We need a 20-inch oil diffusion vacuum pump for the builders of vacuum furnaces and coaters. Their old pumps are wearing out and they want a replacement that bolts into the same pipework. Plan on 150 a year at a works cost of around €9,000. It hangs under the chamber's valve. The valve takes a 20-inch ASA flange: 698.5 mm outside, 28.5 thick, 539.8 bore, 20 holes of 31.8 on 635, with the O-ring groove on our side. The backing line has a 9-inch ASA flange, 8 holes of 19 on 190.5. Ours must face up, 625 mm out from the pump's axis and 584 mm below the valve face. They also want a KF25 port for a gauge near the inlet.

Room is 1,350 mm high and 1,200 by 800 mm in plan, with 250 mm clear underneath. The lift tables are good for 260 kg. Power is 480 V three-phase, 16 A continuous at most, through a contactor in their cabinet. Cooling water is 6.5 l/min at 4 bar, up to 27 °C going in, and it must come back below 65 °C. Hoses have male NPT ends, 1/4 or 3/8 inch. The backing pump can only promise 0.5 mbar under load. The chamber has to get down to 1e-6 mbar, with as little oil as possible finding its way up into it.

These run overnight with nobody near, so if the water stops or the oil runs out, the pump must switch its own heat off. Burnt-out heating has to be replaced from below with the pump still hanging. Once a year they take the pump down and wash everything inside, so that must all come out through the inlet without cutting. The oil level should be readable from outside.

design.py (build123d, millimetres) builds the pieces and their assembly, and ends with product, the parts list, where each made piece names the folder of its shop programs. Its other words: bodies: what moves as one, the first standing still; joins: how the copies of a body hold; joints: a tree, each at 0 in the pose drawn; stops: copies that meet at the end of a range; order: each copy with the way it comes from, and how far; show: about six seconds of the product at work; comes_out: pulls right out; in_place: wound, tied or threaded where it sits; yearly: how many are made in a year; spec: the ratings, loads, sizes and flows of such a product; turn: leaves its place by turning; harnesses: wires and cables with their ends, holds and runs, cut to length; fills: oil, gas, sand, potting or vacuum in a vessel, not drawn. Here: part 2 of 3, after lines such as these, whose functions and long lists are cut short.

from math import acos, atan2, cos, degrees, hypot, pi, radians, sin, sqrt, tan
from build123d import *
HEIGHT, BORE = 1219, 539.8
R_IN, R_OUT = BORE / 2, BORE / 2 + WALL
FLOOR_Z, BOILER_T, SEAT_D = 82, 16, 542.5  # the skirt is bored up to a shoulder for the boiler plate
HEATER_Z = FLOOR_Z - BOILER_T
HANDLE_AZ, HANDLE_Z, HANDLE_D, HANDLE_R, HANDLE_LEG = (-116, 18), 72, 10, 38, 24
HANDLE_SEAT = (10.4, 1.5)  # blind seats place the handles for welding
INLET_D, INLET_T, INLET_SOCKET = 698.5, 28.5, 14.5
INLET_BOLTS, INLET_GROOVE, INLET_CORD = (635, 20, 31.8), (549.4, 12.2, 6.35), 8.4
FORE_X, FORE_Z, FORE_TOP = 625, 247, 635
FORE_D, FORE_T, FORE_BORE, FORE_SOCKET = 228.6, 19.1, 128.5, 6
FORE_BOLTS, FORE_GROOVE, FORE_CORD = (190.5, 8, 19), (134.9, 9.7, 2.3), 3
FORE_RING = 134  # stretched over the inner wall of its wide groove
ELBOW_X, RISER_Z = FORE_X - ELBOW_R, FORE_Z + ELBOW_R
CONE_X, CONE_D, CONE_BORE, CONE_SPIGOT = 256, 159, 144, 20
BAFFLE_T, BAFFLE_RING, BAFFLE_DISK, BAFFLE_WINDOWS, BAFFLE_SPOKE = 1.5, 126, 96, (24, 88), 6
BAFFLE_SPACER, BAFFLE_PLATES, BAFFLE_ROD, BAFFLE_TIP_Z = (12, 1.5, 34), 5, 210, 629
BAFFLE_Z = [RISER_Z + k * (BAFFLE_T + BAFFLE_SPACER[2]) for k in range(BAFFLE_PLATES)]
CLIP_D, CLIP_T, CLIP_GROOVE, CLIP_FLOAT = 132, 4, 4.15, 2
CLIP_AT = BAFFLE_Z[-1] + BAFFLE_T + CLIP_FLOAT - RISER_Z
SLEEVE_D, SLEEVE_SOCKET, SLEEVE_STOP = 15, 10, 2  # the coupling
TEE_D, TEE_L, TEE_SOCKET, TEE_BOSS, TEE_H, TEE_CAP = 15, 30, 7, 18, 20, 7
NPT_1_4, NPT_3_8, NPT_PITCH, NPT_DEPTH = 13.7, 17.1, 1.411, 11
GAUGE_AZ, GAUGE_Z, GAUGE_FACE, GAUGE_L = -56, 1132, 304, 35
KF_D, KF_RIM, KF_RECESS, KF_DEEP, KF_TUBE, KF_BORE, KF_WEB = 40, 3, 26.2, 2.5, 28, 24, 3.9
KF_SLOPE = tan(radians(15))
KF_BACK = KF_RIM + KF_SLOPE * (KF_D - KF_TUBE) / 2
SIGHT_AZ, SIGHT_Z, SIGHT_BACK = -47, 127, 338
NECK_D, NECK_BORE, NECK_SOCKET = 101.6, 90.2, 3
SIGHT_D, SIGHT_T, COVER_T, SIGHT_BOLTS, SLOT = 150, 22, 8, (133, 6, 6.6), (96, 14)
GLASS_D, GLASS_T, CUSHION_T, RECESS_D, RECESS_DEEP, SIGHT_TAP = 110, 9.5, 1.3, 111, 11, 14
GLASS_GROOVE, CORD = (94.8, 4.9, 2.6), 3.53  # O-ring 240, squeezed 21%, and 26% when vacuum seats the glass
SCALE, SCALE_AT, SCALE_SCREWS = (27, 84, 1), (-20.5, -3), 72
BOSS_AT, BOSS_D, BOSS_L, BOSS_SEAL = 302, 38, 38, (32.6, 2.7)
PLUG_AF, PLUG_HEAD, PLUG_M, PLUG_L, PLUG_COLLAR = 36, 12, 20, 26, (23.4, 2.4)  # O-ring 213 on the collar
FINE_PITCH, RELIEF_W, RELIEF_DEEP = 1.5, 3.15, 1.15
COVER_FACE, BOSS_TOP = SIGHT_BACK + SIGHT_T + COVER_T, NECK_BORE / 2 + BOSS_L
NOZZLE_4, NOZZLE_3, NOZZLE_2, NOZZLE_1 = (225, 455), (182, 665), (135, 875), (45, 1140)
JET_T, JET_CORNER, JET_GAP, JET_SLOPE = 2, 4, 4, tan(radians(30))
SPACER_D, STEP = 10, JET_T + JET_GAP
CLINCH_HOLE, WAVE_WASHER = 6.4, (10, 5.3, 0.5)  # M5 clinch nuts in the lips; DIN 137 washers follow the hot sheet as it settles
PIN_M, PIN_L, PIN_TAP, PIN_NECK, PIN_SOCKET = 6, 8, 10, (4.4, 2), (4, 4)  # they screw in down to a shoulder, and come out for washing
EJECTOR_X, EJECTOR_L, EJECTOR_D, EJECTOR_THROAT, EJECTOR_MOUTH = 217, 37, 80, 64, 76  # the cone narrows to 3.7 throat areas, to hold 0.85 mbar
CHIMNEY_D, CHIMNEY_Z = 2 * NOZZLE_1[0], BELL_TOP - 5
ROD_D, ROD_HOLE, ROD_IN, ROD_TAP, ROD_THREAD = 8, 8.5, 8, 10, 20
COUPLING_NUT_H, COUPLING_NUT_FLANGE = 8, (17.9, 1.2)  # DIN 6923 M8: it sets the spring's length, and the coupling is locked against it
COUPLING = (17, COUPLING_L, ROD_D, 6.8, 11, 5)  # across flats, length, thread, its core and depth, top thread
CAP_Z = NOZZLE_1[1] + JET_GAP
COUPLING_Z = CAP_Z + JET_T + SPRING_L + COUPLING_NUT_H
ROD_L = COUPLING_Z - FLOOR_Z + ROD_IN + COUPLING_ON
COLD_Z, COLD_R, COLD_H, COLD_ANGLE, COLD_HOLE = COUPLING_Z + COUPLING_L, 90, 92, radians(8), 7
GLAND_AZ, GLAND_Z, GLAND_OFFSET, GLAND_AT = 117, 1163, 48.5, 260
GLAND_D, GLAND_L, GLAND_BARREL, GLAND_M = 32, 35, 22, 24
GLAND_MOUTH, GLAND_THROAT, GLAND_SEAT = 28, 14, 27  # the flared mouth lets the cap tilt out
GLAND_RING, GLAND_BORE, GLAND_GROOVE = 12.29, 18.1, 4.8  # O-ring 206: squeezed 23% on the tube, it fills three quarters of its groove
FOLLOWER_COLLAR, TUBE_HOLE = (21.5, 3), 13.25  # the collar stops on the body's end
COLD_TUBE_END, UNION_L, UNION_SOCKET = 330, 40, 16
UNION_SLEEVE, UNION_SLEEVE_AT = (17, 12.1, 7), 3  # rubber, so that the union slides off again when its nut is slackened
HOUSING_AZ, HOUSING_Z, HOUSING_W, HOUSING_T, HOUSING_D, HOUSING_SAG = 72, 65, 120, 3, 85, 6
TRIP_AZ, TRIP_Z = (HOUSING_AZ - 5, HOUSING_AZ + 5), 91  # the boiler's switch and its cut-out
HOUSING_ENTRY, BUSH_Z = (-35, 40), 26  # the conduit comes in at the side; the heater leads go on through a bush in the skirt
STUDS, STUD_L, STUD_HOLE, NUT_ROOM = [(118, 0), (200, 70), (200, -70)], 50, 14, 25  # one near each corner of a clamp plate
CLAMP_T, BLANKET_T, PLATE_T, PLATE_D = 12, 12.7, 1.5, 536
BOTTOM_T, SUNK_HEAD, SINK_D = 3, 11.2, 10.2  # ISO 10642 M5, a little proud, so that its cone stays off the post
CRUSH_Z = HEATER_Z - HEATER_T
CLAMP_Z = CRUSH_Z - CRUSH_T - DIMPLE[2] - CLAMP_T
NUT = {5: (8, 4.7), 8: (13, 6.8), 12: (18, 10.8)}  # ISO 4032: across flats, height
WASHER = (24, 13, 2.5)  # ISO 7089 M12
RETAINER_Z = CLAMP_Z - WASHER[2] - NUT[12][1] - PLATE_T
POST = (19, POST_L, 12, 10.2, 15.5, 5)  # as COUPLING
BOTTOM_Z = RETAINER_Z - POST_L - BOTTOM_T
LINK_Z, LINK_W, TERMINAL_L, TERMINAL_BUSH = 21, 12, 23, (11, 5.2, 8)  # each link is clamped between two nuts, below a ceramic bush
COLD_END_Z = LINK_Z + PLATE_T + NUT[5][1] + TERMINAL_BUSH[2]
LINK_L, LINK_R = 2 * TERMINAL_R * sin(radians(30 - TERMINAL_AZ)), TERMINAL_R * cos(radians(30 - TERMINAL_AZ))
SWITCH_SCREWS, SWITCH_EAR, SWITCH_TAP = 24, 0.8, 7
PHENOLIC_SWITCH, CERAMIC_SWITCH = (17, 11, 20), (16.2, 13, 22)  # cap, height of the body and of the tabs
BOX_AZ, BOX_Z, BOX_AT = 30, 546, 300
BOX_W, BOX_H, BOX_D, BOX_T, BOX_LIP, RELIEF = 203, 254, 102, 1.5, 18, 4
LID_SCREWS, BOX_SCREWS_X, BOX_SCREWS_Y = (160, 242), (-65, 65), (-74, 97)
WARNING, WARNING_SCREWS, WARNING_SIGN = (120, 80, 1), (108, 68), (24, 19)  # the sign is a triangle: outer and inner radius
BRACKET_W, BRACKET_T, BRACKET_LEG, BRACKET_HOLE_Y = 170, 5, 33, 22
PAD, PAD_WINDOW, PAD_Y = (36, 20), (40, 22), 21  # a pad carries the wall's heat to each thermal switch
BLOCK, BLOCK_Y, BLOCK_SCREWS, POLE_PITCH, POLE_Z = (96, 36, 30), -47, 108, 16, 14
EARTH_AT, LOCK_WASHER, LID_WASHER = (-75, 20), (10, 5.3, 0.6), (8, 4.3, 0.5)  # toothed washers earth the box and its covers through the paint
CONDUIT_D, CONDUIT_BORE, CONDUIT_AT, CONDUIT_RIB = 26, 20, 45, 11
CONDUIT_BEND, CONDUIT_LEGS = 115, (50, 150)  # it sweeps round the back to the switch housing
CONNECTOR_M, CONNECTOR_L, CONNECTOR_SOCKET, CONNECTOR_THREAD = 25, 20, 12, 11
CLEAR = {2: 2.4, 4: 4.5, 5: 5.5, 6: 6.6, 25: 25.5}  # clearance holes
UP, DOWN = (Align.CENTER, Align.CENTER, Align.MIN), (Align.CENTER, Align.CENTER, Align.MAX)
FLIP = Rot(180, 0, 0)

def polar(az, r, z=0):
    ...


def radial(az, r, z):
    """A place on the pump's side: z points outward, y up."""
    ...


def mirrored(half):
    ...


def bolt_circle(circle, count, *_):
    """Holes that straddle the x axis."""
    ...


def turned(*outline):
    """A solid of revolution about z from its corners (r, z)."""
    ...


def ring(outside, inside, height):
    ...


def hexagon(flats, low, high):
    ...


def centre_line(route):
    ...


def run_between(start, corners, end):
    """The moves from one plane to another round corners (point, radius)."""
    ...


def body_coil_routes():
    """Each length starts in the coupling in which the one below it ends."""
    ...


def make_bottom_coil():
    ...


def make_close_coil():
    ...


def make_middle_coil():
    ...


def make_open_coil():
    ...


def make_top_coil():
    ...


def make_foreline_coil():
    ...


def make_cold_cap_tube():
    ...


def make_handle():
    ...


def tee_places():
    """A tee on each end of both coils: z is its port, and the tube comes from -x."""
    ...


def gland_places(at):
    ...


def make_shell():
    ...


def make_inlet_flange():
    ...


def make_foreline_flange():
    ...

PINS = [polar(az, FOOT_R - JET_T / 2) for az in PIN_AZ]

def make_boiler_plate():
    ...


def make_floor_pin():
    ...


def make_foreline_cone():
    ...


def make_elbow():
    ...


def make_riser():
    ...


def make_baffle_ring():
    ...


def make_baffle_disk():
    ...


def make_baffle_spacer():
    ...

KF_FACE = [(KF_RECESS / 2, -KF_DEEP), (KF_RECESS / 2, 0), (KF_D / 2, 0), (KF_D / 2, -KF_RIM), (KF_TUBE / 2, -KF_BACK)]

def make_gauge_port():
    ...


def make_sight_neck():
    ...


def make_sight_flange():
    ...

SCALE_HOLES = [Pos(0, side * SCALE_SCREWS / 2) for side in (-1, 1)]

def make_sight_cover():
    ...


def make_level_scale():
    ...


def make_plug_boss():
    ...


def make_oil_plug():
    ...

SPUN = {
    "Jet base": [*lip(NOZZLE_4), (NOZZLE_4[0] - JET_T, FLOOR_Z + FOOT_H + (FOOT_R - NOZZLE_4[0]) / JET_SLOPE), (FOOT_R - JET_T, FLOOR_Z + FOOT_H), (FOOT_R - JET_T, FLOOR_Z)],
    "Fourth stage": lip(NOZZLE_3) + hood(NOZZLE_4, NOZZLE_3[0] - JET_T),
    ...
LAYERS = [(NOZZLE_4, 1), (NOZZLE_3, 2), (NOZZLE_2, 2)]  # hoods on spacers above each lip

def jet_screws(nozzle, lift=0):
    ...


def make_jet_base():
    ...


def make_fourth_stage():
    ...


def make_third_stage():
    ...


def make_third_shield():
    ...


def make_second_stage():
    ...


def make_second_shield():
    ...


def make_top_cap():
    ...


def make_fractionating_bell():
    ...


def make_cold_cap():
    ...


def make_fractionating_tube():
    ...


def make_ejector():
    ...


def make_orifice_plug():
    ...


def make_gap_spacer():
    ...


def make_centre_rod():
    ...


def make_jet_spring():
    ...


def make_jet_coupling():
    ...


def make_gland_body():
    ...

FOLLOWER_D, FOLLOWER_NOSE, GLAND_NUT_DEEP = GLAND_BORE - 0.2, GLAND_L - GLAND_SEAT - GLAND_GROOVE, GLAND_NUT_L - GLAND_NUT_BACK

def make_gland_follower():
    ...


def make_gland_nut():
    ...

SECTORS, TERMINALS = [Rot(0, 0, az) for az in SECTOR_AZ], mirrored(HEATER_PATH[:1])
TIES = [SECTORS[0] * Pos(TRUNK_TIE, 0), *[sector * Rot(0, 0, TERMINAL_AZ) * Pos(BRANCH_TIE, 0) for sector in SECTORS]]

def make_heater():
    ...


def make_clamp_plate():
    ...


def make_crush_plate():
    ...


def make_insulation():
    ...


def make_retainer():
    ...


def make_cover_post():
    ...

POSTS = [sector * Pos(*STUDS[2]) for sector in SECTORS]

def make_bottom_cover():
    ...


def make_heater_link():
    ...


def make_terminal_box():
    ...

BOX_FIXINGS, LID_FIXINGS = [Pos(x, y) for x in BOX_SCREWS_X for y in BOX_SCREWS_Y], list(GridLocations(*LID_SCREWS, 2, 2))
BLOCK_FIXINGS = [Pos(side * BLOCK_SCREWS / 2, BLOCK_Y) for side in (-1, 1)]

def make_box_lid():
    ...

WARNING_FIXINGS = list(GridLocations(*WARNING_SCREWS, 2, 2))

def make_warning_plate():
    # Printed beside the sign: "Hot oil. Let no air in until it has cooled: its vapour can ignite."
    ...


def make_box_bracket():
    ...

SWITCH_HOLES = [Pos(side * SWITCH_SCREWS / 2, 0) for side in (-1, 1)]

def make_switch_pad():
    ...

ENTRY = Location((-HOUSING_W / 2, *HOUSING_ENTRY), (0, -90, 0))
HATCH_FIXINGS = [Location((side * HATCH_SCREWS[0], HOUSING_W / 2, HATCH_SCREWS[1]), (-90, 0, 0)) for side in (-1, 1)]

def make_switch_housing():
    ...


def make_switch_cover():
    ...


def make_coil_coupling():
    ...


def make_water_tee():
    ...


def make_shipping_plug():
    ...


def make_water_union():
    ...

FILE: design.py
def make_baffle_circlip():
    with BuildPart() as clip:
        with BuildSketch():
            Circle(CLIP_D / 2)
            with Locations((2.5, 0)):
                Circle(CLIP_D / 2 - 7.5, mode=Mode.SUBTRACT)
            with Locations((CLIP_D / 2 - 8, 0)):
                Rectangle(20, 34, mode=Mode.SUBTRACT)
                with GridLocations(0, 40, 1, 2):
                    Circle(5)  # eyes for the pliers
                    Circle(2, mode=Mode.SUBTRACT)
            Circle(CLIP_D / 2, mode=Mode.INTERSECT)
        extrude(amount=CLIP_T)
    return clip.part


def make_gauge_blank():
    return turned((0, KF_DEEP), *[(r, -z) for r, z in KF_FACE], (KF_TUBE / 2, KF_BACK + 0.5), (0, KF_BACK + 0.5))


def make_centring_seal():
    with BuildPart() as seal:
        with BuildSketch(Plane.XZ):
            with Locations((KF_TUBE / 2, 0)):
                RectangleRounded(5.6, KF_WEB, 0.4 * KF_WEB, align=(Align.MIN, Align.CENTER))  # squeezed between the faces
        revolve(axis=Axis.Z)
    return seal.part


def make_centring_ring():
    with BuildPart() as piece:
        Cylinder(26 / 2, 8)
        Cylinder(KF_TUBE / 2, KF_WEB)
        Hole(KF_BORE / 2)
    return piece.part


def make_clamp_half():
    flank = [(r, KF_WEB / 2 + KF_RIM + 0.02 + KF_SLOPE * (KF_D / 2 - r)) for r in (15, KF_D / 2 + 1)]
    with BuildPart() as half:
        with BuildSketch():
            Circle(55 / 2)
            with Locations((-30.5, 0)):
                RectangleRounded(22, 24, 2)  # lug
                Rectangle(40, 2, mode=Mode.SUBTRACT)
            with Locations((29, 0)):
                SlotCenterToCenter(14, 12, rotation=90)  # hinge
            split(bisect_by=Plane.ZX)
        extrude(amount=8, both=True)
        with Locations((30, 7)):
            Cylinder(2, 18)  # hinge pin
        Hole(32 / 2)
        add(turned(*mirrored(flank)), mode=Mode.SUBTRACT)
        with Locations(CLAMP_BOLT.position):
            Box(5.4, 24, 5.4, mode=Mode.SUBTRACT)
            Box(10, 24, 5.4, align=(Align.MAX, Align.CENTER, Align.CENTER), mode=Mode.SUBTRACT)  # the bolt swings in here
    return half.part


CLAMP_BOLT = Location((-34, 0, 0), (90, 0, 0))


def make_clamp_bolt():
    with BuildPart() as bolt:
        add(turned((0, -15), (4.5, -15), (4.5, -12), (2.5, -12), (2.5, 12), (6, 12), (4.5, 24), (2.5, 24), (2.5, 38), (0, 38)))
        with BuildSketch(Plane.XZ) as wings:
            Polygon((3.5, 16), (14, 28), (15, 41), (5, 41), align=None)
            fillet(wings.vertices().sort_by(Axis.Y)[1:], 3)
            mirror(about=Plane.YZ)
        extrude(amount=1.5, both=True)
    return bolt.part


def thermal_switch(cap, body, tabs, reset=False):
    # Half-inch snap disc switch: cap, body, bracket and tabs as one
    with BuildPart() as switch:
        with BuildSketch():
            SlotCenterToCenter(SWITCH_SCREWS, 8)
            Circle(cap / 2)
            with Locations(*SWITCH_HOLES):
                Circle(3.4 / 2, mode=Mode.SUBTRACT)
        extrude(amount=SWITCH_EAR)
        Cylinder(15 / 2, body, align=UP)
        if reset:
            Cylinder(2, tabs - 2, align=UP)  # button
        with GridLocations(12, 0, 2, 1):
            Box(0.8, 6.3, tabs, align=UP)
    return switch.part


def make_terminal_block():
    with BuildPart() as block:
        Box(*BLOCK, align=UP)
        Box(BLOCK_SCREWS + 12, BLOCK[1], 3, align=UP)
        with GridLocations(BLOCK_SCREWS, 0, 2, 1):
            Hole(CLEAR[4] / 2)
        with Locations((0, 0, POLE_Z)), GridLocations(POLE_PITCH, BLOCK[1], 6, 2):
            Box(6, 24, 7, mode=Mode.SUBTRACT)  # wire entries
        with Locations((0, 0, BLOCK[2])), GridLocations(POLE_PITCH, BLOCK[1] / 2, 6, 2):
            Hole(4, 6)  # clamp screws
    return block.part


BOX, HOUSING = radial(BOX_AZ, BOX_AT, BOX_Z), radial(HOUSING_AZ, R_OUT, HOUSING_Z)
CONDUIT_ENDS = [BOX * Location((0, -BOX_H / 2, CONDUIT_AT), (90, 0, 0)), HOUSING * ENTRY]


def conduit_path():
    upper, lower = ([(end * Pos(0, 0, z)).position for z in (CONNECTOR_L - CONNECTOR_SOCKET, leg)] for end, leg in zip(CONDUIT_ENDS, CONDUIT_LEGS))
    start, end = Plane(upper[0], z_dir=upper[1] - upper[0]), Plane(lower[0], z_dir=lower[0] - lower[1])
    return centre_line((start, run_between(start, [(upper[1], CONDUIT_BEND), (lower[1], CONDUIT_BEND)], end)))


def make_conduit():
    line, core = conduit_path(), CONDUIT_D / 2 - 1.5
    with BuildPart() as conduit:
        with BuildSketch(line ^ 0):
            Circle(core)
            Circle(CONDUIT_BORE / 2, mode=Mode.SUBTRACT)
        sweep(path=line)
        first = CONNECTOR_SOCKET + 5
        with Locations(*[line ^ (at / line.length) for at in range(first, int(line.length) - first, CONDUIT_RIB)]):
            add(turned(*mirrored([(core - 1, 4), (CONDUIT_D / 2, 2)])))  # the wound strip's ribs, as rings
    return conduit.part


def make_conduit_connector():
    with BuildPart() as connector:
        add(hexagon(30, 0, 6))
        Cylinder(14, CONNECTOR_L, align=UP)
        Cylinder(CONNECTOR_M / 2, CONNECTOR_THREAD, align=DOWN)
        with Locations((0, 0, CONNECTOR_L)):
            CounterBoreHole(CONDUIT_BORE / 2, CONDUIT_D / 2 - 1.5, CONNECTOR_SOCKET)
    return connector.part


def make_lead_bush():
    with BuildPart() as bush:
        add(hexagon(30, 0, 4))
        Cylinder(CONNECTOR_M / 2, CONNECTOR_THREAD, align=DOWN)
        Hole(CONDUIT_BORE / 2)
        fillet(bush.edges().filter_by(GeomType.CIRCLE).group_by(SortBy.RADIUS)[0], 1.5)
    return bush.part


def make_cold_cap_screw():
    with BuildPart() as piece:
        with Locations((0, 0, 10)):
            add(screw(5, 19.5, 10, 4.5, 3))
        Cylinder(6 / 2, 10, align=UP)  # shoulder
    return piece.part


def make_jet_nut():
    return turned((2.5, -0.9), (CLINCH_HOLE / 2, -0.9), (CLINCH_HOLE / 2, 0), (8.7 / 2, 0), (8.7 / 2, 2), (2.5, 2))


def make_coupling_nut():
    (d, edge), flats = COUPLING_NUT_FLANGE, NUT[ROD_D][0]
    with BuildPart() as piece:
        add(hexagon(flats, 0, COUPLING_NUT_H))
        add(turned((0, 0), (d / 2, 0), (d / 2, edge), (ROD_D / 2, 3 * edge), (0, 3 * edge)))
        Hole(ROD_D / 2)
    return piece.part


def make_heater_stud():
    return turned((0, 0), (7.5, 0), (7.5, -3), (6, -3), (6, 1 - STUD_L), (5, -STUD_L), (0, -STUD_L))


def o_ring(inside, cord):
    with BuildPart() as piece:
        Torus((inside + cord) / 2, cord / 2)
    return piece.part


def nut(thread, flats, height):
    with BuildPart() as piece:
        add(hexagon(flats, 0, height))
        Hole(thread / 2)
    return piece.part


def screw(thread, length, head, high, drive):
    """drive: "hex" head, "cross" recess, or the size of a hexagon socket."""
    with BuildPart() as piece:
        if drive == "hex":
            add(hexagon(head, 0, high))
        else:
            Cylinder(head / 2, high, align=UP)
            fillet(piece.edges().sort_by(Axis.Z)[-1], 0.55 * high if drive == "cross" else 0.5)
            with BuildSketch(Plane.XY.offset(high)):
                if drive == "cross":
                    with PolarLocations(0, 2, angular_range=180):
                        Rectangle(head / 2, head / 8)
                else:
                    RegularPolygon(drive / 2, 6, major_radius=False)
            extrude(amount=-0.6 * high, mode=Mode.SUBTRACT)
        Cylinder(thread / 2, length, align=DOWN)
        chamfer(piece.edges().sort_by(Axis.Z)[0], 0.1 * thread)
    return piece.part


def make_bottom_screw():
    with BuildPart() as piece:
        add(turned((0, 0), (SUNK_HEAD / 2, 0), (2.5, 2.5 - SUNK_HEAD / 2), (2.5, -9.5), (2, -10), (0, -10)))
        with BuildSketch():
            RegularPolygon(3 / 2, 6, major_radius=False)
        extrude(amount=-1.9, mode=Mode.SUBTRACT)
    return piece.part


TEES = tee_places()
COIL_STARTS = [start.location for start, _ in body_coil_routes()]
IN_BOX = BOX * Pos(0, 0, BOX_T)
WATER_SWITCH, BOILER_TRIPS = IN_BOX * Pos(0, PAD_Y), [radial(az, BOX_AT + BOX_T, TRIP_Z) for az in TRIP_AZ]
PLUGS = [radial(SIGHT_AZ, BOSS_AT, SIGHT_Z) * Rot(-90 * way, 0, 0) * Pos(0, 0, BOSS_TOP) for way in (1, -1)]

if __name__ == "__main__":
    sight, gauge = radial(SIGHT_AZ, 0, SIGHT_Z), radial(GAUGE_AZ, GAUGE_FACE + KF_WEB / 2, GAUGE_Z)
    cover_back, scale_place = sight * Pos(0, 0, SIGHT_BACK + SIGHT_T), sight * Pos(*SCALE_AT, COVER_FACE)
    studs, terminals = ([sector * Pos(*at) for at in places for sector in SECTORS] for places in (STUDS, TERMINALS))
    earths = [IN_BOX * Pos(*EARTH_AT, k * (LOCK_WASHER[2] + NUT[5][1])) for k in (0, 1)]  # the body's bond, then the supply's earth
    skirt_entry = radial(HOUSING_AZ, R_OUT, BUSH_Z) * Rot(0, 0, 30)
    box_screws = [*[IN_BOX * at for at in BOX_FIXINGS], *[HOUSING * at * Pos(0, 0, BOX_T) for at in HATCH_FIXINGS]]
    handle, tee, shipping_plug, boss, plug = make_handle(), make_water_tee(), make_shipping_plug(), make_plug_boss(), make_oil_plug()
    heater, crush_plate, clamp_plate, link, stud = make_heater(), make_crush_plate(), make_clamp_plate(), make_heater_link(), make_heater_stud()
    spacer, lock_washer, lock_nut = make_gap_spacer(), ring(*LOCK_WASHER), nut(CONNECTOR_M, 30, 3.5)
    nut_5, nut_8, nut_12 = (nut(thread, *sizes) for thread, sizes in NUT.items())
    jet_screw, sight_screw, tapping_screw = screw(5, 20, 8.5, 5, 4), screw(6, 20, 10, 4, "hex"), screw(4.2, 9.5, 8, 3.5, "cross")
    assembly = Compound(children=[
        Location() * make_shell(),  # Shell-1
        Pos(0, 0, HEIGHT - INLET_T) * make_inlet_flange(),  # Inlet flange-1
        Pos(0, 0, HEIGHT - INLET_GROOVE[2] + INLET_CORD / 2) * o_ring(INLET_GROOVE[0], INLET_CORD),  # Inlet O-ring-1
        Pos(0, 0, HEATER_Z) * make_boiler_plate(),  # Boiler plate-1
        *[radial(az, R_OUT - HANDLE_SEAT[1], HANDLE_Z) * handle for az in HANDLE_AZ],  # Handle
        radial(0, CONE_X, FORE_Z) * make_foreline_cone(),  # Foreline cone-1
        Pos(ELBOW_X, 0, FORE_Z) * make_elbow(),  # Elbow-1
        Pos(FORE_X, 0, RISER_Z) * make_riser(),  # Riser-1
        Pos(FORE_X, 0, FORE_TOP - FORE_T) * make_foreline_flange(),  # Foreline flange-1
        Pos(FORE_X, 0, FORE_TOP - FORE_GROOVE[2] + FORE_CORD / 2) * o_ring(FORE_RING, FORE_CORD),  # Foreline O-ring-1
        Pos(FORE_X, 0, BAFFLE_TIP_Z) * turned((0, 0), (ROD_D / 2, 0), (ROD_D / 2, -BAFFLE_ROD), (0, -BAFFLE_ROD)),  # Baffle rod-1
        *[Pos(FORE_X, 0, z) * make_baffle_ring() for z in BAFFLE_Z[::2]],  # Baffle ring
        *[Pos(FORE_X, 0, z) * make_baffle_disk() for z in BAFFLE_Z[1::2]],  # Baffle disk
        *[Pos(FORE_X, 0, z + BAFFLE_T) * make_baffle_spacer() for z in BAFFLE_Z[:-1]],  # Baffle spacer
        *[Pos(FORE_X, 0, z) * nut_8 for z in (RISER_Z - NUT[8][1], BAFFLE_Z[-1] + BAFFLE_T)],  # Baffle nut
        Pos(FORE_X, 0, RISER_Z + CLIP_AT) * make_baffle_circlip(),  # Baffle circlip-1
        COIL_STARTS[0] * make_bottom_coil(),  # Bottom coil-1
        COIL_STARTS[1] * make_close_coil(),  # Close coil-1
        COIL_STARTS[2] * make_middle_coil(),  # Middle coil-1
        *[place * make_open_coil() for place in COIL_STARTS[3:5]],  # Open coil
        COIL_STARTS[5] * make_top_coil(),  # Top coil-1
        *[place * Pos(0, 0, -SLEEVE_STOP / 2) * make_coil_coupling() for place in COIL_STARTS[1:]],  # Coil coupling
        Location() * make_foreline_coil(),  # Foreline coil-1
        *[place * tee for place in TEES],  # Water tee
        *[place * Pos(0, 0, TEE_H) * shipping_plug for place in TEES],  # Shipping plug
        gauge * Pos(0, 0, -KF_WEB / 2) * make_gauge_port(),  # Gauge port-1
        gauge * make_centring_ring(),  # Centring ring-1
        gauge * make_centring_seal(),  # Centring seal-1
        gauge * Pos(0, 0, KF_WEB / 2) * make_gauge_blank(),  # Gauge blank-1
        *[gauge * Rot(turn, 0, 0) * make_clamp_half() for turn in (0, 180)],  # Gauge clamp
        gauge * CLAMP_BOLT * make_clamp_bolt(),  # Clamp bolt-1
        sight * Pos(0, 0, R_OUT) * make_sight_neck(),  # Sight neck-1
        sight * Pos(0, 0, SIGHT_BACK) * make_sight_flange(),  # Sight flange-1
        cover_back * Pos(0, 0, CORD / 2 - RECESS_DEEP - GLASS_GROOVE[2]) * o_ring(GLASS_GROOVE[0], CORD),  # Glass O-ring-1
        cover_back * Pos(0, 0, -CUSHION_T) * turned((0, 0), (GLASS_D / 2, 0), (GLASS_D / 2, -GLASS_T), (0, -GLASS_T)),  # Sight glass-1
        cover_back * FLIP * ring(GLASS_D, NECK_BORE, CUSHION_T),  # Glass gasket-1
        cover_back * make_sight_cover(),  # Sight cover-1
        *[cover_back * at * Pos(0, 0, COVER_T) * sight_screw for at in bolt_circle(*SIGHT_BOLTS)],  # Sight screw
        scale_place * make_level_scale(),  # Level scale-1
        *[scale_place * at * Pos(0, 0, SCALE[2]) * screw(2, 5, 4, 1.6, "cross") for at in SCALE_HOLES],  # Scale screw
        *[place * boss for place in PLUGS],  # Plug boss
        *[place * Pos(0, 0, CORD / 2 - BOSS_SEAL[1]) * o_ring(PLUG_COLLAR[0], CORD) for place in PLUGS],  # Plug O-ring
        *[place * plug for place in PLUGS],  # Oil plug
        *[Pos(at.X, at.Y, FLOOR_Z) * make_floor_pin() for at in PINS],  # Floor pin
        Pos(0, 0, FLOOR_Z - ROD_IN) * make_centre_rod(),  # Centre rod-1
        Pos(0, 0, FLOOR_Z) * nut_8,  # Rod nut-1
        Location() * make_jet_base(),  # Jet base-1
        radial(0, EJECTOR_X, FORE_Z) * make_ejector(),  # Ejector-1
        Location() * make_fourth_stage(),  # Fourth stage-1
        Location() * make_third_stage(),  # Third stage-1
        Location() * make_third_shield(),  # Third shield-1
        Location() * make_second_stage(),  # Second stage-1
        Location() * make_second_shield(),  # Second shield-1
        *[place * spacer for nozzle, hoods in LAYERS for k in range(hoods) for place in jet_screws(nozzle, k * STEP)],  # Gap spacer
        *[place * ring(*WAVE_WASHER) for nozzle, hoods in LAYERS for place in jet_screws(nozzle, hoods * STEP)],  # Jet washer
        *[place * jet_screw for nozzle, hoods in LAYERS for place in jet_screws(nozzle, hoods * STEP + WAVE_WASHER[2])],  # Jet screw
        *[place * FLIP * make_jet_nut() for nozzle, _ in LAYERS for place in jet_screws(nozzle, -JET_T)],  # Jet nut
        Location() * make_fractionating_bell(),  # Fractionating bell-1
        Pos(0, 0, CHIMNEY_Z) * make_fractionating_tube(),  # Fractionating tube-1
        Pos(0, 0, NOZZLE_1[1]) * make_orifice_plug(),  # Orifice plug-1
        Location() * make_top_cap(),  # Top cap-1
        Pos(0, 0, CAP_Z + JET_T) * make_jet_spring(),  # Jet spring-1
        Pos(0, 0, COUPLING_Z - COUPLING_NUT_H) * make_coupling_nut(),  # Coupling nut-1
        Pos(0, 0, COUPLING_Z) * make_jet_coupling(),  # Jet coupling-1
        Location() * make_cold_cap(),  # Cold cap-1
        Pos(0, 0, COLD_Z) * make_cold_cap_screw(),  # Cold cap screw-1
        Pos(0, 0, GLAND_Z) * Rot(0, 0, GLAND_AZ) * make_cold_cap_tube(),  # Cold cap tube-1
        *[place * make_gland_body() for place in gland_places(GLAND_AT)],  # Gland body
        *[place * o_ring(GLAND_RING, CORD) for place in gland_places(GLAND_AT + GLAND_SEAT + CORD / 2)],  # Gland gasket
        *[place * make_gland_follower() for place in gland_places(GLAND_AT + GLAND_L)],  # Gland follower
        *[place * make_gland_nut() for place in gland_places(GLAND_AT + GLAND_L + FOLLOWER_COLLAR[1])],  # Gland nut
        *[place * make_water_union() for place in gland_places(COLD_TUBE_END - UNION_SOCKET)],  # Water union
        *[place * ring(*UNION_SLEEVE) for place in gland_places(COLD_TUBE_END - UNION_SOCKET + UNION_SLEEVE_AT)],  # Union sleeve
        *[place * Pos(0, 0, HEATER_Z) * stud for place in studs],  # Heater stud
        *[sector * Pos(0, 0, HEATER_Z) * heater for sector in SECTORS],  # Heater
        *[sector * Pos(0, 0, CRUSH_Z) * FLIP * crush_plate for sector in SECTORS],  # Crush plate
        *[sector * Pos(0, 0, CLAMP_Z) * clamp_plate for sector in SECTORS],  # Clamp plate
        *[place * Pos(0, 0, CLAMP_Z) * FLIP * ring(*WASHER) for place in studs],  # Clamp washer
        *[place * Pos(0, 0, RETAINER_Z + PLATE_T) * nut_12 for place in studs],  # Clamp nut
        Pos(0, 0, RETAINER_Z + PLATE_T) * make_insulation(),  # Insulation-1
        Pos(0, 0, RETAINER_Z) * make_retainer(),  # Retainer-1
        *[place * Pos(0, 0, RETAINER_Z) * FLIP * make_cover_post() for place in POSTS],  # Cover post
        *[place * Pos(0, 0, COLD_END_Z) * FLIP * ring(*TERMINAL_BUSH) for place in terminals],  # Terminal bush
        *[place * Pos(0, 0, LINK_Z + PLATE_T) * nut_5 for place in terminals],  # Backing nut
        *[sector * Rot(0, 0, 30) * Pos(LINK_R, 0, LINK_Z) * link for sector in SECTORS],  # Heater link
        *[place * Pos(0, 0, LINK_Z) * FLIP * lock_washer for place in terminals],  # Terminal washer
        *[place * Pos(0, 0, LINK_Z - LOCK_WASHER[2]) * FLIP * nut_5 for place in terminals],  # Terminal nut
        Pos(0, 0, BOTTOM_Z) * FLIP * make_bottom_cover(),  # Bottom cover-1
        *[place * Pos(0, 0, BOTTOM_Z - (SUNK_HEAD - SINK_D) / 2) * FLIP * make_bottom_screw() for place in POSTS],  # Bottom screw
        BOILER_TRIPS[0] * thermal_switch(*CERAMIC_SWITCH),  # Boiler switch-1
        BOILER_TRIPS[1] * thermal_switch(*CERAMIC_SWITCH, reset=True),  # Boiler cut-out-1
        HOUSING * make_switch_housing(),  # Switch housing-1
        HOUSING * make_switch_cover(),  # Switch cover-1
        *[place * make_switch_pad() for place in (WATER_SWITCH, *BOILER_TRIPS)],  # Switch pad
        WATER_SWITCH * thermal_switch(*PHENOLIC_SWITCH),  # Water switch-1
        *[place * at * Pos(0, 0, SWITCH_EAR) * screw(3, 6, 5.6, 2.4, "cross") for place in (*BOILER_TRIPS, WATER_SWITCH) for at in SWITCH_HOLES],  # Switch screw
        *[BOX * Pos(0, y) * Rot(0, 0, 180 * (y > 0)) * Pos(0, -BRACKET_HOLE_Y) * make_box_bracket() for y in BOX_SCREWS_Y],  # Box bracket
        BOX * make_terminal_box(),  # Terminal box-1
        *[place * lock_washer for place in box_screws],  # Box washer
        *[place * Pos(0, 0, LOCK_WASHER[2]) * screw(5, 8, 9.5, 3.7, "cross") for place in box_screws],  # Box screw
        IN_BOX * Pos(0, BLOCK_Y) * make_terminal_block(),  # Terminal block-1
        *[IN_BOX * at * Pos(0, 0, 3) * tapping_screw for at in BLOCK_FIXINGS],  # Block screw
        BOX * Pos(*EARTH_AT) * turned((0, 0), (2.5, 0), (2.5, 16), (0, 16)),  # Earth stud-1
        *[place * lock_washer for place in earths],  # Earth washer
        *[place * Pos(0, 0, LOCK_WASHER[2]) * nut_5 for place in earths],  # Earth nut
        BOX * Pos(0, 0, BOX_D) * make_box_lid(),  # Box lid-1
        *[IN_BOX * at * Pos(0, 0, BOX_D) * ring(*LID_WASHER) for at in LID_FIXINGS],  # Lid washer
        *[IN_BOX * at * Pos(0, 0, BOX_D + LID_WASHER[2]) * tapping_screw for at in LID_FIXINGS],  # Lid screw
        IN_BOX * Pos(0, 0, BOX_D) * make_warning_plate(),  # Warning plate-1
        *[IN_BOX * at * Pos(0, 0, BOX_D + WARNING[2]) * screw(2, 5, 4, 1.6, "cross") for at in WARNING_FIXINGS],  # Warning screw
        *[place * make_conduit_connector() for place in CONDUIT_ENDS],  # Conduit connector
        *[place * Pos(0, 0, -wall) * FLIP * lock_nut for place, wall in zip(CONDUIT_ENDS, (BOX_T, HOUSING_T))],  # Conduit nut
        Location() * make_conduit(),  # Conduit-1
        skirt_entry * make_lead_bush(),  # Lead bush-1
        skirt_entry * Pos(0, 0, sqrt(SEAT_D**2 / 4 - 15**2) - R_OUT) * FLIP * lock_nut,  # Conduit nut-3
    ])


def copies(name, count, first=1):
    return [f"{name}-{k}" for k in range(first, first + count)]


def made(material, finish, *names, **more):
    return {name: {"folder": name.lower().replace(" ", "_"), "material": material, "finish": finish, **more} for name in names}


def bought(what, material, finish, **more):
    return {"bought": what, "material": material, "finish": finish, **more}


def thread(male, d, pitch, start, end, at=(0, 0)):
    return {"male": male, "d": d, "pitch": pitch, "from": [*at, start], "to": [*at, end]}


def put(names, way, travel):
    return {"put": [names] if isinstance(names, str) else names, "from": list(way), "travel": travel}


def group(name, first, *steps):
    return {"group": name, "steps": [{"put": [first]}, *steps]}


def point(place, x=0, y=0, z=0):
    return list((place * Pos(x, y, z)).position)


def way(place, x=0, y=0, z=0):
    return list((place * Pos(x, y, z)).position - place.position)


STEEL, STAINLESS, SPUN_ALLOY, BAR_ALLOY = "mild steel S235", "stainless steel 304", "aluminium 3003-H14", "aluminium 6061-T6"
GREY, RUBBER = "#7b7c81 paint", "black rubber"
ABOVE, BELOW, EAST = (0, 0, 1), (0, 0, -1), (1, 0, 0)
TO_SIGHT, TO_GAUGE, TO_GLAND, TO_BOX, TO_HOUSING, TO_ENTRY = (polar(az, 1) for az in (SIGHT_AZ, GAUGE_AZ, GLAND_AZ, BOX_AZ, HOUSING_AZ, HOUSING_AZ - 90))
BODY_COIL = ["Bottom coil-1", "Close coil-1", "Middle coil-1", "Open coil-1", "Open coil-2", "Top coil-1"]
LIPPED = ["Jet base-1", "Fourth stage-1", "Third stage-1"]
UNION = "flex coupling with rubber sleeve, reusable, 1/2 inch tube x 3/8 NPT female"
PLUG_OUT = 360 * PLUG_L / FINE_PITCH
CAP_TILT = 15  # the cold cap goes in tilted, tubes first

# Poles 1 to 3 feed the six links in turn, so that opposite heaters are parallel pairs in delta.
# Poles 4 to 6 put the three thermal switches in series, for the coil (250 V at most) of the user's fused contactor.
# All leads that go to the boiler are nickel-clad wire in mica and glass braid, rated 450 C, with nickel lugs and stainless ties.
# Nuts are drawn without the lugs' thickness
HOT_WIRE, TRUNK_Z, BRANCH_Z = "mica glass 600 V", RETAINER_Z - 7.5, RETAINER_Z - 3
POLES = IN_BOX * Pos(0, BLOCK_Y, POLE_Z)
LUGS = {k: sector * Pos(*TERMINALS[0], LINK_Z) for k, sector in enumerate(SECTORS, 1)}


def block_end(side, poles):
    pins = {str(k): point(POLES, (k - 3.5) * POLE_PITCH, side * BLOCK[1] / 2) for k in poles}
    middle = [sum(axis) / len(pins) for axis in zip(*pins.values())]
    return {"on": "Terminal block-1", "by": "ferrule", "at": middle, "out": [0, 0, side], "pins": pins}


def switch_end(name, place, sizes=CERAMIC_SWITCH):
    return {"on": name, "by": "spade 6.3", "at": point(place, z=sizes[2]), "out": way(place, z=1), "row": way(place, x=1), "pitch": 12}

HARNESSES = [
    {"name": "Heater leads", "after": "Heater link-1",
     "ends": {"block": block_end(-1, range(1, 6)), "switch": switch_end("Boiler switch-1", BOILER_TRIPS[0]), "cutout": switch_end("Boiler cut-out-1", BOILER_TRIPS[1]),
              **{f"lug{k}": {"on": f"Heater link-{k}", "by": "ring M5", "at": point(at), "out": way(TIES[k], x=-1), "row": BELOW} for k, at in LUGS.items()}},
     "holds": {"fork": {"at": point(CONDUIT_ENDS[1], z=-20), "along": list(-TO_ENTRY)}, "star": {"at": [0, 0, TRUNK_Z - 4], "along": list(-TO_HOUSING)},
               **{f"tie{k}": {"tie": "Retainer-1", "at": point(at, z=BRANCH_Z if k else TRUNK_Z), "along": way(at, x=1 if k else -1)} for k, at in enumerate(TIES)}},
     "runs": [["block", 620, point(CONDUIT_ENDS[0], z=-20), *map(list, conduit_path().positions([k / 10 for k in range(11)])), "fork"],
              {"via": ["fork", 160, *[point(SECTORS[0], r, 0, BUSH_Z) for r in (R_OUT + 10, R_IN - 10)], "tie0", 200, point(SECTORS[0], STUDS[0][0], -20, TRUNK_Z - 2), "star"], "cover": "ties"},
              *[["star", 100, f"tie{k}", 90, f"lug{k}"] for k in LUGS],
              ["fork", 110, point(HOUSING, -15, -20, 60), point(BOILER_TRIPS[0], 0, -15, 48), "switch"],
              ["fork", 130, point(HOUSING, 10, -20, 60), point(BOILER_TRIPS[1], 0, -15, 48), "cutout"]],
     "wires": [*[[f"L{k % 3 + 1}", f"block.{k % 3 + 1}", f"lug{k + 1}.1", f"AWG10 {HOT_WIRE} {('brown', 'black', 'grey')[k % 3]}", 7.2] for k in range(len(LUGS))],
               *[[net, a, b, f"AWG14 {HOT_WIRE} red", 1] for net, a, b in (("TRIP1", "block.4", "switch.1"), ("TRIP2", "switch.2", "cutout.1"), ("TRIP3", "block.5", "cutout.2"))]]},
    {"name": "Water switch leads", "after": "Switch screw-5",
     "ends": {"block": block_end(1, (5, 6)), "switch": switch_end("Water switch-1", WATER_SWITCH, PHENOLIC_SWITCH)},
     "runs": [["block", 115, point(WATER_SWITCH, 2 * POLE_PITCH, -20, 45), point(WATER_SWITCH, 10, -5, 60), "switch"]],
     "wires": [["TRIP3", "block.5", "switch.1", "AWG14 PTFE 600 V red", 1], ["TRIP4", "block.6", "switch.2", "AWG14 PTFE 600 V red", 1]]},
    {"name": "Earth bond", "after": "Box screw-1",
     "ends": {"stud": {"on": "Earth stud-1", "by": "ring M5", "at": point(IN_BOX, *EARTH_AT, LOCK_WASHER[2]), "out": ABOVE, "row": list(TO_BOX)},
              "body": {"on": "Box screw-2", "by": "ring M5", "at": point(IN_BOX * BOX_FIXINGS[1], z=LOCK_WASHER[2]), "out": BELOW, "row": list(TO_BOX)}},
     "runs": [["stud", 62, point(IN_BOX, EARTH_AT[0], EARTH_AT[1] + 40, 10), "body"]],
     "wires": [["PE", "stud.1", "body.1", "AWG10 green-yellow"]]},
]

product = {
    "name": "Oil diffusion vacuum pump, 20 inch",
    "yearly": 150,
    "pieces": {
        # Paint is on the outside only: whatever sees vacuum, seals, is threaded or carries the earth is masked
        **made(STEEL, GREY, "Shell", "Foreline cone", "Riser", inside="steel"),
        **made(STEEL, GREY, "Handle", "Sight neck", "Sight flange", "Sight cover", "Box bracket", "Switch housing"),
        **made(STEEL, GREY, "Plug boss", threads=[thread(False, PLUG_M, FINE_PITCH, -BOSS_SEAL[1], -BOSS_L)]),
        **made(STEEL, GREY, "Oil plug", threads=[thread(True, PLUG_M, FINE_PITCH, -PLUG_COLLAR[1] - RELIEF_W, -PLUG_L)]),
        **made(STEEL, GREY, "Gland body", threads=[thread(True, GLAND_M, FINE_PITCH, GLAND_BARREL + RELIEF_W, GLAND_L)]),
        **made(STEEL, "steel", "Inlet flange", "Foreline flange"),  # face, rim and bore are bare, the underside is painted
        **made("pressure vessel steel P355", "blackened steel", "Clamp plate"),
        **made(STEEL, "steel", "Boiler plate", threads=[thread(False, ROD_D, 1.25, BOILER_T, BOILER_T - ROD_TAP),
                                                        *[thread(False, PIN_M, 1, BOILER_T, BOILER_T - PIN_TAP, (at.X, at.Y)) for at in PINS]]),
        **made("steel DC01", GREY, "Terminal box", "Box lid", "Switch cover", "Bottom cover"),  # the bottom cover is earthed through its bare countersinks
        **made("copper", GREY, "Bottom coil", "Close coil", "Middle coil", "Open coil", "Top coil", "Foreline coil", "Switch pad"),
        **made("copper", "nickel", "Cold cap", "Cold cap tube", "Heater link"),
        **made("aluminium 5052-H32", "white anodised aluminium", "Level scale"),
        **made("aluminium 5052-H32", "#f2c200 paint", "Warning plate"),
        **made("ceramic fibre board", "white", "Insulation"),
        **made("brass C360", "brass", "Gland follower"),
        **made("brass C360", "brass", "Gland nut", threads=[thread(False, GLAND_M, FINE_PITCH, -GLAND_NUT_DEEP, -RELIEF_W)]),
        **made(SPUN_ALLOY, "aluminium", *[name for name in SPUN if name != "Cold cap"]),
        **made(BAR_ALLOY, "aluminium", "Ejector", "Fractionating tube", "Orifice plug", "Gap spacer"),
        **made(STAINLESS, "stainless", "Gauge port", "Baffle ring", "Baffle disk", "Baffle spacer", "Jet spring", "Crush plate", "Retainer"),
        **made(STAINLESS, "stainless", "Cover post", threads=[thread(False, 12, 1.75, 0, POST[4])]),
        **made(STAINLESS, "stainless", "Floor pin", threads=[thread(True, PIN_M, 1, -PIN_NECK[1], -PIN_L)]),
        **made(STAINLESS, "stainless", "Centre rod", threads=[thread(True, ROD_D, 1.25, z, z + ROD_THREAD) for z in (0, ROD_L - ROD_THREAD)]),
        **made(STAINLESS, "stainless", "Jet coupling", threads=[thread(False, ROD_D, 1.25, 0, COUPLING[4])]),
        "Elbow": bought("butt-weld elbow 90 degrees, 5 inch, long radius, schedule 80, ASME B16.9", STEEL, GREY),
        "Baffle circlip": bought("bore circlip DIN 472 128 x 4, groove 132 x 4.15, stainless", "stainless spring steel 301", "stainless"),
        "Water tee": bought("solder tee, 1/2 inch tube x 1/4 NPT female, one end capped", "brass CW617N", GREY, threads=[thread(False, NPT_1_4, NPT_PITCH, TEE_H, TEE_H - NPT_DEPTH)]),
        "Coil coupling": bought("solder coupling with stop, for 1/2 inch outside tube, ASME B16.22", "copper", GREY),
        "Shipping plug": bought("push-in protective plug for 1/4 NPT", "LDPE", "#e8141c plastic"),
        "Water union": bought(UNION, "brass", "brass", threads=[thread(False, NPT_3_8, NPT_PITCH, UNION_L, UNION_L - NPT_DEPTH)]),
        "Union sleeve": bought(UNION, "rubber NBR", RUBBER),  # drawn as the nut squeezes it on the tube
        "Inlet O-ring": bought(f"ORING {INLET_GROOVE[0]}x{INLET_CORD}", "butyl rubber", RUBBER),
        "Foreline O-ring": bought(f"ORING {FORE_RING}x{FORE_CORD}", "butyl rubber", RUBBER),
        "Glass O-ring": bought(f"ORING {GLASS_GROOVE[0]}x{CORD}", "rubber FKM", RUBBER),
        "Plug O-ring": bought(f"ORING {PLUG_COLLAR[0]}x{CORD}", "rubber FKM", RUBBER),
        "Gland gasket": bought(f"ORING {GLAND_RING}x{CORD}", "rubber FKM", RUBBER),
        "Sight glass": bought("round sight glass 110 x 9.5, toughened borosilicate", "borosilicate glass 3.3", "clear"),
        "Glass gasket": bought("graphite foil gasket 110 x 90 x 1.5", "graphite", "dark grey plastic"),  # drawn squeezed
        "Centring ring": bought("centering ring KF25, stainless with FKM O-ring", STAINLESS, "stainless"),
        "Centring seal": bought("centering ring KF25, stainless with FKM O-ring", "rubber FKM", RUBBER),  # a round cord of 5, drawn squeezed
        "Gauge blank": bought("KF blank flange KF25, stainless", STAINLESS, "stainless"),
        "Gauge clamp": bought("NW25 swing clamp with two-pin hinge and wing nut", "aluminium", "aluminium"),
        "Clamp bolt": bought("NW25 swing clamp with two-pin hinge and wing nut", "zinc steel", "zinc steel"),
        "Heater": bought("tubular heating element 480 V 2000 W, flattened nickel alloy sheath, 60 degree sector", "nickel alloy 625", "blackened steel", grams=300,
                         threads=[thread(True, 5, 0.8, COLD_END_Z - HEATER_Z, COLD_END_Z - HEATER_Z - TERMINAL_L, at) for at in TERMINALS]),
        "Terminal bush": bought("ceramic insulating bush for heater terminals, 11 x 5.2 x 8", "steatite ceramic", "white ceramic"),
        "Heater stud": bought(f"weld stud M12 x {STUD_L}, ISO 13918 PD, stainless", STAINLESS, "stainless", threads=[thread(True, 12, 1.75, -3, -STUD_L)]),
        "Boiler switch": bought("ceramic snap disc thermostat, 250 C, opens when hot, 10 A", "steatite ceramic", "white ceramic"),
        "Boiler cut-out": bought("ceramic thermal cut-out, 280 C, hand reset, 10 A", "steatite ceramic", "white ceramic"),
        "Water switch": bought("snap disc thermostat, 85 C, opens when hot, 10 A", "phenolic", "black plastic"),
        "Terminal block": bought("terminal block, 6 poles, 16 mm2, 600 V, 65 A", "bakelite", "black plastic"),
        "Conduit": bought("flexible steel conduit, 3/4 inch", "zinc steel", "zinc steel", grams=200),
        "Conduit connector": bought("crimp-on end fitting for 3/4 inch flexible conduit, M25 x 1.5, rounded throat", "zinc steel", "zinc steel", threads=[thread(True, CONNECTOR_M, FINE_PITCH, 0, -CONNECTOR_THREAD)]),
        "Lead bush": bought("male conduit bush M25 x 1.5, smooth bore", "brass", "nickel", threads=[thread(True, CONNECTOR_M, FINE_PITCH, 0, -CONNECTOR_THREAD)]),
        "Conduit nut": bought("hex lock nut M25x1.5, 30 across flats, 3.5 high", "brass", "nickel", threads=[thread(False, CONNECTOR_M, FINE_PITCH, 0, 3.5)]),
        "Sight screw": {"bought": "ISO4017 M6x20", "finish": GREY},
        "Scale screw": {"bought": "ISO7045 M2x5", "finish": "blackened steel"},
        "Warning screw": {"bought": "ISO7045 M2x5", "finish": "blackened steel"},
        "Box screw": {"bought": "ISO7045 M5x8"},
        "Block screw": {"bought": "TAPPING 4.2x9.5"},
        "Lid screw": {"bought": "TAPPING 4.2x9.5"},
        **{f"{name} washer": bought("toothed lock washer M5, DIN 6798 A", STAINLESS, "stainless") for name in ("Earth", "Box", "Terminal")},
        "Lid washer": bought("toothed lock washer M4, DIN 6798 A", STAINLESS, "stainless"),
        "Cold cap screw": bought("shoulder screw 6 x 10, M5, ISO 7379, stainless", STAINLESS, "stainless", threads=[thread(True, 5, 0.8, 0, -9.5)]),
        "Coupling nut": bought("flange nut M8, smooth, DIN 6923, stainless", STAINLESS, "stainless", threads=[thread(False, ROD_D, 1.25, 0, COUPLING_NUT_H)]),
        "Earth stud": {"bought": "STUD M5x16"},
        **{name: bought(what, STAINLESS, "stainless") for name, what in {
            "Baffle rod": f"ROD M8x{BAFFLE_ROD}", "Baffle nut": "ISO4032 M8", "Rod nut": "ISO4032 M8",
            "Jet screw": "ISO4762 M5x20", "Jet washer": "DIN137 M5", "Jet nut": "CLINCH M5", "Clamp washer": "ISO7089 M12", "Clamp nut": "ISO4032 M12",
            "Backing nut": "ISO4032 M5", "Terminal nut": "ISO4032 M5", "Earth nut": "ISO4032 M5", "Bottom screw": "ISO10642 M5x10", "Switch screw": "ISO7045 M3x6"}.items()},
    },
    "bodies": {"pump": ["Shell-1"], "fill plug": ["Oil plug-1"], "drain plug": ["Oil plug-2"]},
    "joins": [
        # TIG welds, unbroken on the vacuum side and only stitched outside, so that they trap no air; the foreline's butts are welded right through.
        # The studs are arc welded once the heater face has been skimmed. Bevels and beads are not drawn
        *[[name, "Shell-1", "weld"] for name in ["Inlet flange-1", "Boiler plate-1", "Foreline cone-1", "Gauge port-1", "Sight neck-1", "Switch housing-1",
                                                 *copies("Handle", 2), *copies("Gland body", 2), *copies("Box bracket", 2)]],
        *[[name, "Sight neck-1", "weld"] for name in ["Sight flange-1", *copies("Plug boss", 2)]],
        *[[name, "Boiler plate-1", "weld"] for name in copies("Heater stud", 18)],
        ["Elbow-1", "Foreline cone-1", "weld"], ["Riser-1", "Elbow-1", "weld"], ["Foreline flange-1", "Riser-1", "weld"],
        ["Ejector-1", "Jet base-1", "weld"], *[[name, "Fractionating tube-1", "weld"] for name in ("Fractionating bell-1", "Second stage-1", "Orifice plug-1")],
        # Silver brazed by torch, not soft soldered
        *[[name, "Shell-1", "solder"] for name in [*BODY_COIL, *copies("Switch pad", 3)]], ["Cold cap tube-1", "Cold cap-1", "solder"],
        *[[f"Coil coupling-{k}", name, "solder"] for k in range(1, len(BODY_COIL)) for name in BODY_COIL[k - 1:k + 1]],
        ["Foreline coil-1", "Foreline cone-1", "solder"], ["Foreline coil-1", "Riser-1", "solder"],
        ["Water tee-1", "Bottom coil-1", "solder"], ["Water tee-2", "Top coil-1", "solder"],
        *[[name, "Foreline coil-1", "solder"] for name in copies("Water tee", 2, 3)],
        *[[f"Shipping plug-{k}", f"Water tee-{k}", "press"] for k in range(1, 5)],
        ["Earth stud-1", "Terminal box-1", "press"],
        ["Baffle circlip-1", "Riser-1", "snap"],  # goes in closed by pliers and springs into its groove
        *[[name, stage, "press"] for k, stage in enumerate(LIPPED) for name in copies("Jet nut", 3, 3 * k + 1)],
        *[[f"Union sleeve-{k}", *grip] for k in (1, 2) for grip in ((f"Water union-{k}", "press"), ("Cold cap tube-1", "clamp"))],  # the nut squeezes the sleeve between union and tube
        *[[name, "Conduit-1", "crimp"] for name in copies("Conduit connector", 2)],
        *[[half, name, "clamp"] for half in copies("Gauge clamp", 2) for name in ("Gauge port-1", "Gauge blank-1")],
        ["Inlet O-ring-1", "Inlet flange-1", "rests"], ["Foreline O-ring-1", "Foreline flange-1", "rests"], ["Baffle ring-1", "Elbow-1", "rests"], ["Cold cap-1", "Jet coupling-1", "rests"],
        ["Jet base-1", "Boiler plate-1", "rests"],  # the rod's spring presses it down as well
    ],
    "joints": [{"name": name, "type": "screw", "on": "pump", "moves": f"{name} plug", "at": point(place), "axis": way(place, z=1),
                "pitch": FINE_PITCH, "range": [0, PLUG_OUT], "comes_out": True} for name, place in zip(("fill", "drain"), PLUGS)],
    "stops": [{"joint": name, "at": 0, "between": [f"Oil plug-{k}", f"Plug boss-{k}"]} for k, name in enumerate(("fill", "drain"), 1)],
    "order": [
        {"put": ["Shell-1"]},
        put("Boiler plate-1", BELOW, 100),
        put("Gauge port-1", TO_GAUGE, 30),
        put(copies("Gland body", 2), TO_GLAND, 40),
        put("Inlet flange-1", ABOVE, 30),
        put(copies("Heater stud", 18), BELOW, 80),
        # the coil is brazed together and pressure tested off the shell, sprung open a little, slid on and pulled tight
        group("coil", BODY_COIL[0], *[put(name, way(COIL_STARTS[k], z=1), 15) for k in range(1, len(BODY_COIL)) for name in (f"Coil coupling-{k}", BODY_COIL[k])],
              *[put(f"Water tee-{k + 1}", way(TEES[k], x=1), 20) for k in (0, 1)]),
        put("@coil", BELOW, HEIGHT),
        put([*copies("Box bracket", 2), "Switch pad-1"], TO_BOX, 50),
        put(copies("Switch pad", 2, 2), TO_HOUSING, 30),
        put("Switch housing-1", TO_HOUSING, 50),
        *[put(f"Handle-{k}", polar(az, 1), 30) for k, az in enumerate(HANDLE_AZ, 1)],
        group("sight housing", "Sight neck-1", put("Plug boss-1", ABOVE, 20), put("Plug boss-2", BELOW, 20), put("Sight flange-1", TO_SIGHT, 20)),
        put("@sight housing", TO_SIGHT, 30),
        # the foreline is welded and leak tested bare; then the soft tube is wound on it
        group("foreline", "Riser-1", put("Foreline flange-1", ABOVE, 30), put("Elbow-1", BELOW, 30), put("Foreline cone-1", (-1, 0, 0), 30),
              {"put": ["Foreline coil-1"], "in_place": "wound"}, *[put(f"Water tee-{k + 1}", way(TEES[k], x=1), 20) for k in (2, 3)]),
        put("@foreline", EAST, 50),
        # heaters; the clamp nuts take anti-seize paste and 28 N m
        *[put(copies(name, count), BELOW, 80) for name, count in (("Heater", 6), ("Terminal bush", 12), ("Backing nut", 12), ("Crush plate", 6), ("Clamp plate", 6),
                                                                  ("Clamp washer", 18), ("Clamp nut", 18))],
        *[put(names, TO_HOUSING, 110) for names in ("Lead bush-1", ["Boiler switch-1", "Boiler cut-out-1"])],
        {"put": ["Conduit nut-3"], "path": [list(TO_HOUSING * -8), [0, 0, -60]]},
        *[put(copies("Switch screw", 2, 2 * k + 1), polar(az, 1), 80) for k, az in enumerate(TRIP_AZ)],
        # box and conduit
        group("box", "Terminal box-1", put("Earth stud-1", -TO_BOX, 30), put("Terminal block-1", TO_BOX, 120), put(copies("Block screw", 2), TO_BOX, 120),
              put("Conduit connector-1", BELOW, 20), {"put": ["Conduit nut-1"], "path": [[0, 0, 20], list(TO_BOX * 100)]},
              put("Conduit-1", BELOW, 20), put("Conduit connector-2", -TO_ENTRY, 20)),
        put("@box", TO_ENTRY, 60),
        *[put(names, TO_BOX, 120) for names in (copies("Box washer", 4), "Earth washer-1", copies("Box screw", 4), "Earth nut-1", "Earth washer-2", "Earth nut-2")],
        {"put": ["Conduit nut-2"], "path": [list(TO_ENTRY * -12), list(TO_HOUSING * 80)]},
        put("Water switch-1", TO_BOX, 120),
        put(copies("Switch screw", 2, 5), TO_BOX, 120),
        *[put(copies(name, count), BELOW, 60) for name, count in (("Insulation", 1), ("Retainer", 1), ("Cover post", 6), ("Heater link", 6), ("Terminal washer", 12),
                                                                  ("Terminal nut", 12), ("Bottom cover", 1), ("Bottom screw", 6))],
        put("Box lid-1", TO_BOX, 20),
        *[put(copies(name, 4), TO_BOX, 20) for name in ("Lid washer", "Lid screw")],
        put("Warning plate-1", TO_BOX, 20),
        put(copies("Warning screw", 4), TO_BOX, 20),
        put("Switch cover-1", TO_HOUSING, 30),
        *[put(copies(name, 2, 5), ABOVE, 20) for name in ("Box washer", "Box screw")],
        # jet stack
        put(copies("Floor pin", 3), ABOVE, HEIGHT),
        group("rod", "Centre rod-1", put("Rod nut-1", BELOW, 30)),
        put("@rod", ABOVE, HEIGHT),
        *[group(f"tier {k}", name, put(copies("Jet nut", 3, 3 * k - 2), BELOW, 400)) for k, name in enumerate(LIPPED, 1)],
        group("stack", "@tier 1", put("Ejector-1", EAST, 40), put(copies("Gap spacer", 3), ABOVE, 20), put("@tier 2", ABOVE, 50),
              *[put(copies(name, 3), ABOVE, 250) for name in ("Jet washer", "Jet screw")],
              put(copies("Gap spacer", 3, 4), ABOVE, 20), put("@tier 3", ABOVE, 50), put(copies("Gap spacer", 3, 7), ABOVE, 250), put("Third shield-1", ABOVE, 250),
              *[put(copies(name, 3, 4), ABOVE, 250) for name in ("Jet washer", "Jet screw")],
              group("chimney", "Fractionating tube-1", put("Fractionating bell-1", BELOW, 30), put("Second stage-1", ABOVE, 300), put("Orifice plug-1", ABOVE, 20)),
              put(copies("Gap spacer", 3, 10), ABOVE, 20), put("@chimney", ABOVE, 820), put(copies("Gap spacer", 3, 13), ABOVE, 300), put("Second shield-1", ABOVE, 300),
              *[put(copies(name, 3, 7), ABOVE, 300) for name in ("Jet washer", "Jet screw")]),
        put("@stack", ABOVE, HEIGHT),
        *[put(name, ABOVE, 130) for name in ("Top cap-1", "Jet spring-1", "Coupling nut-1", "Jet coupling-1")],
        group("cold cap", "Cold cap-1", put("Cold cap tube-1", ABOVE, 50)),
        {"put": ["@cold cap"], "turn": {"at": list(polar(GLAND_AZ, GLAND_AT + GLAND_SEAT - 1, GLAND_Z)), "axis": list(polar(GLAND_AZ + 90, 1)), "angle": CAP_TILT},
         "path": [list(polar(GLAND_AZ, -cos(radians(CAP_TILT)), sin(radians(CAP_TILT))) * 78), [0, 0, 100]]},
        put("Cold cap screw-1", ABOVE, 50),
        *[put(copies(name, 2), TO_GLAND, 80) for name in ("Gland gasket", "Gland follower", "Gland nut")],
        *[put([f"Water union-{k}", f"Union sleeve-{k}"], TO_GLAND, 40) for k in (1, 2)],
        # baffle, sight glass and closures
        group("baffle", "Baffle rod-1", put("Baffle nut-1", BELOW, 30), put("Baffle ring-1", ABOVE, BAFFLE_ROD),
              *[put(f"Baffle {name}", ABOVE, BAFFLE_ROD) for name in ("spacer-1", "disk-1", "spacer-2", "ring-2", "spacer-3", "disk-2", "spacer-4", "ring-3", "nut-2")]),
        put("@baffle", ABOVE, 250),
        put("Baffle circlip-1", ABOVE, 60),
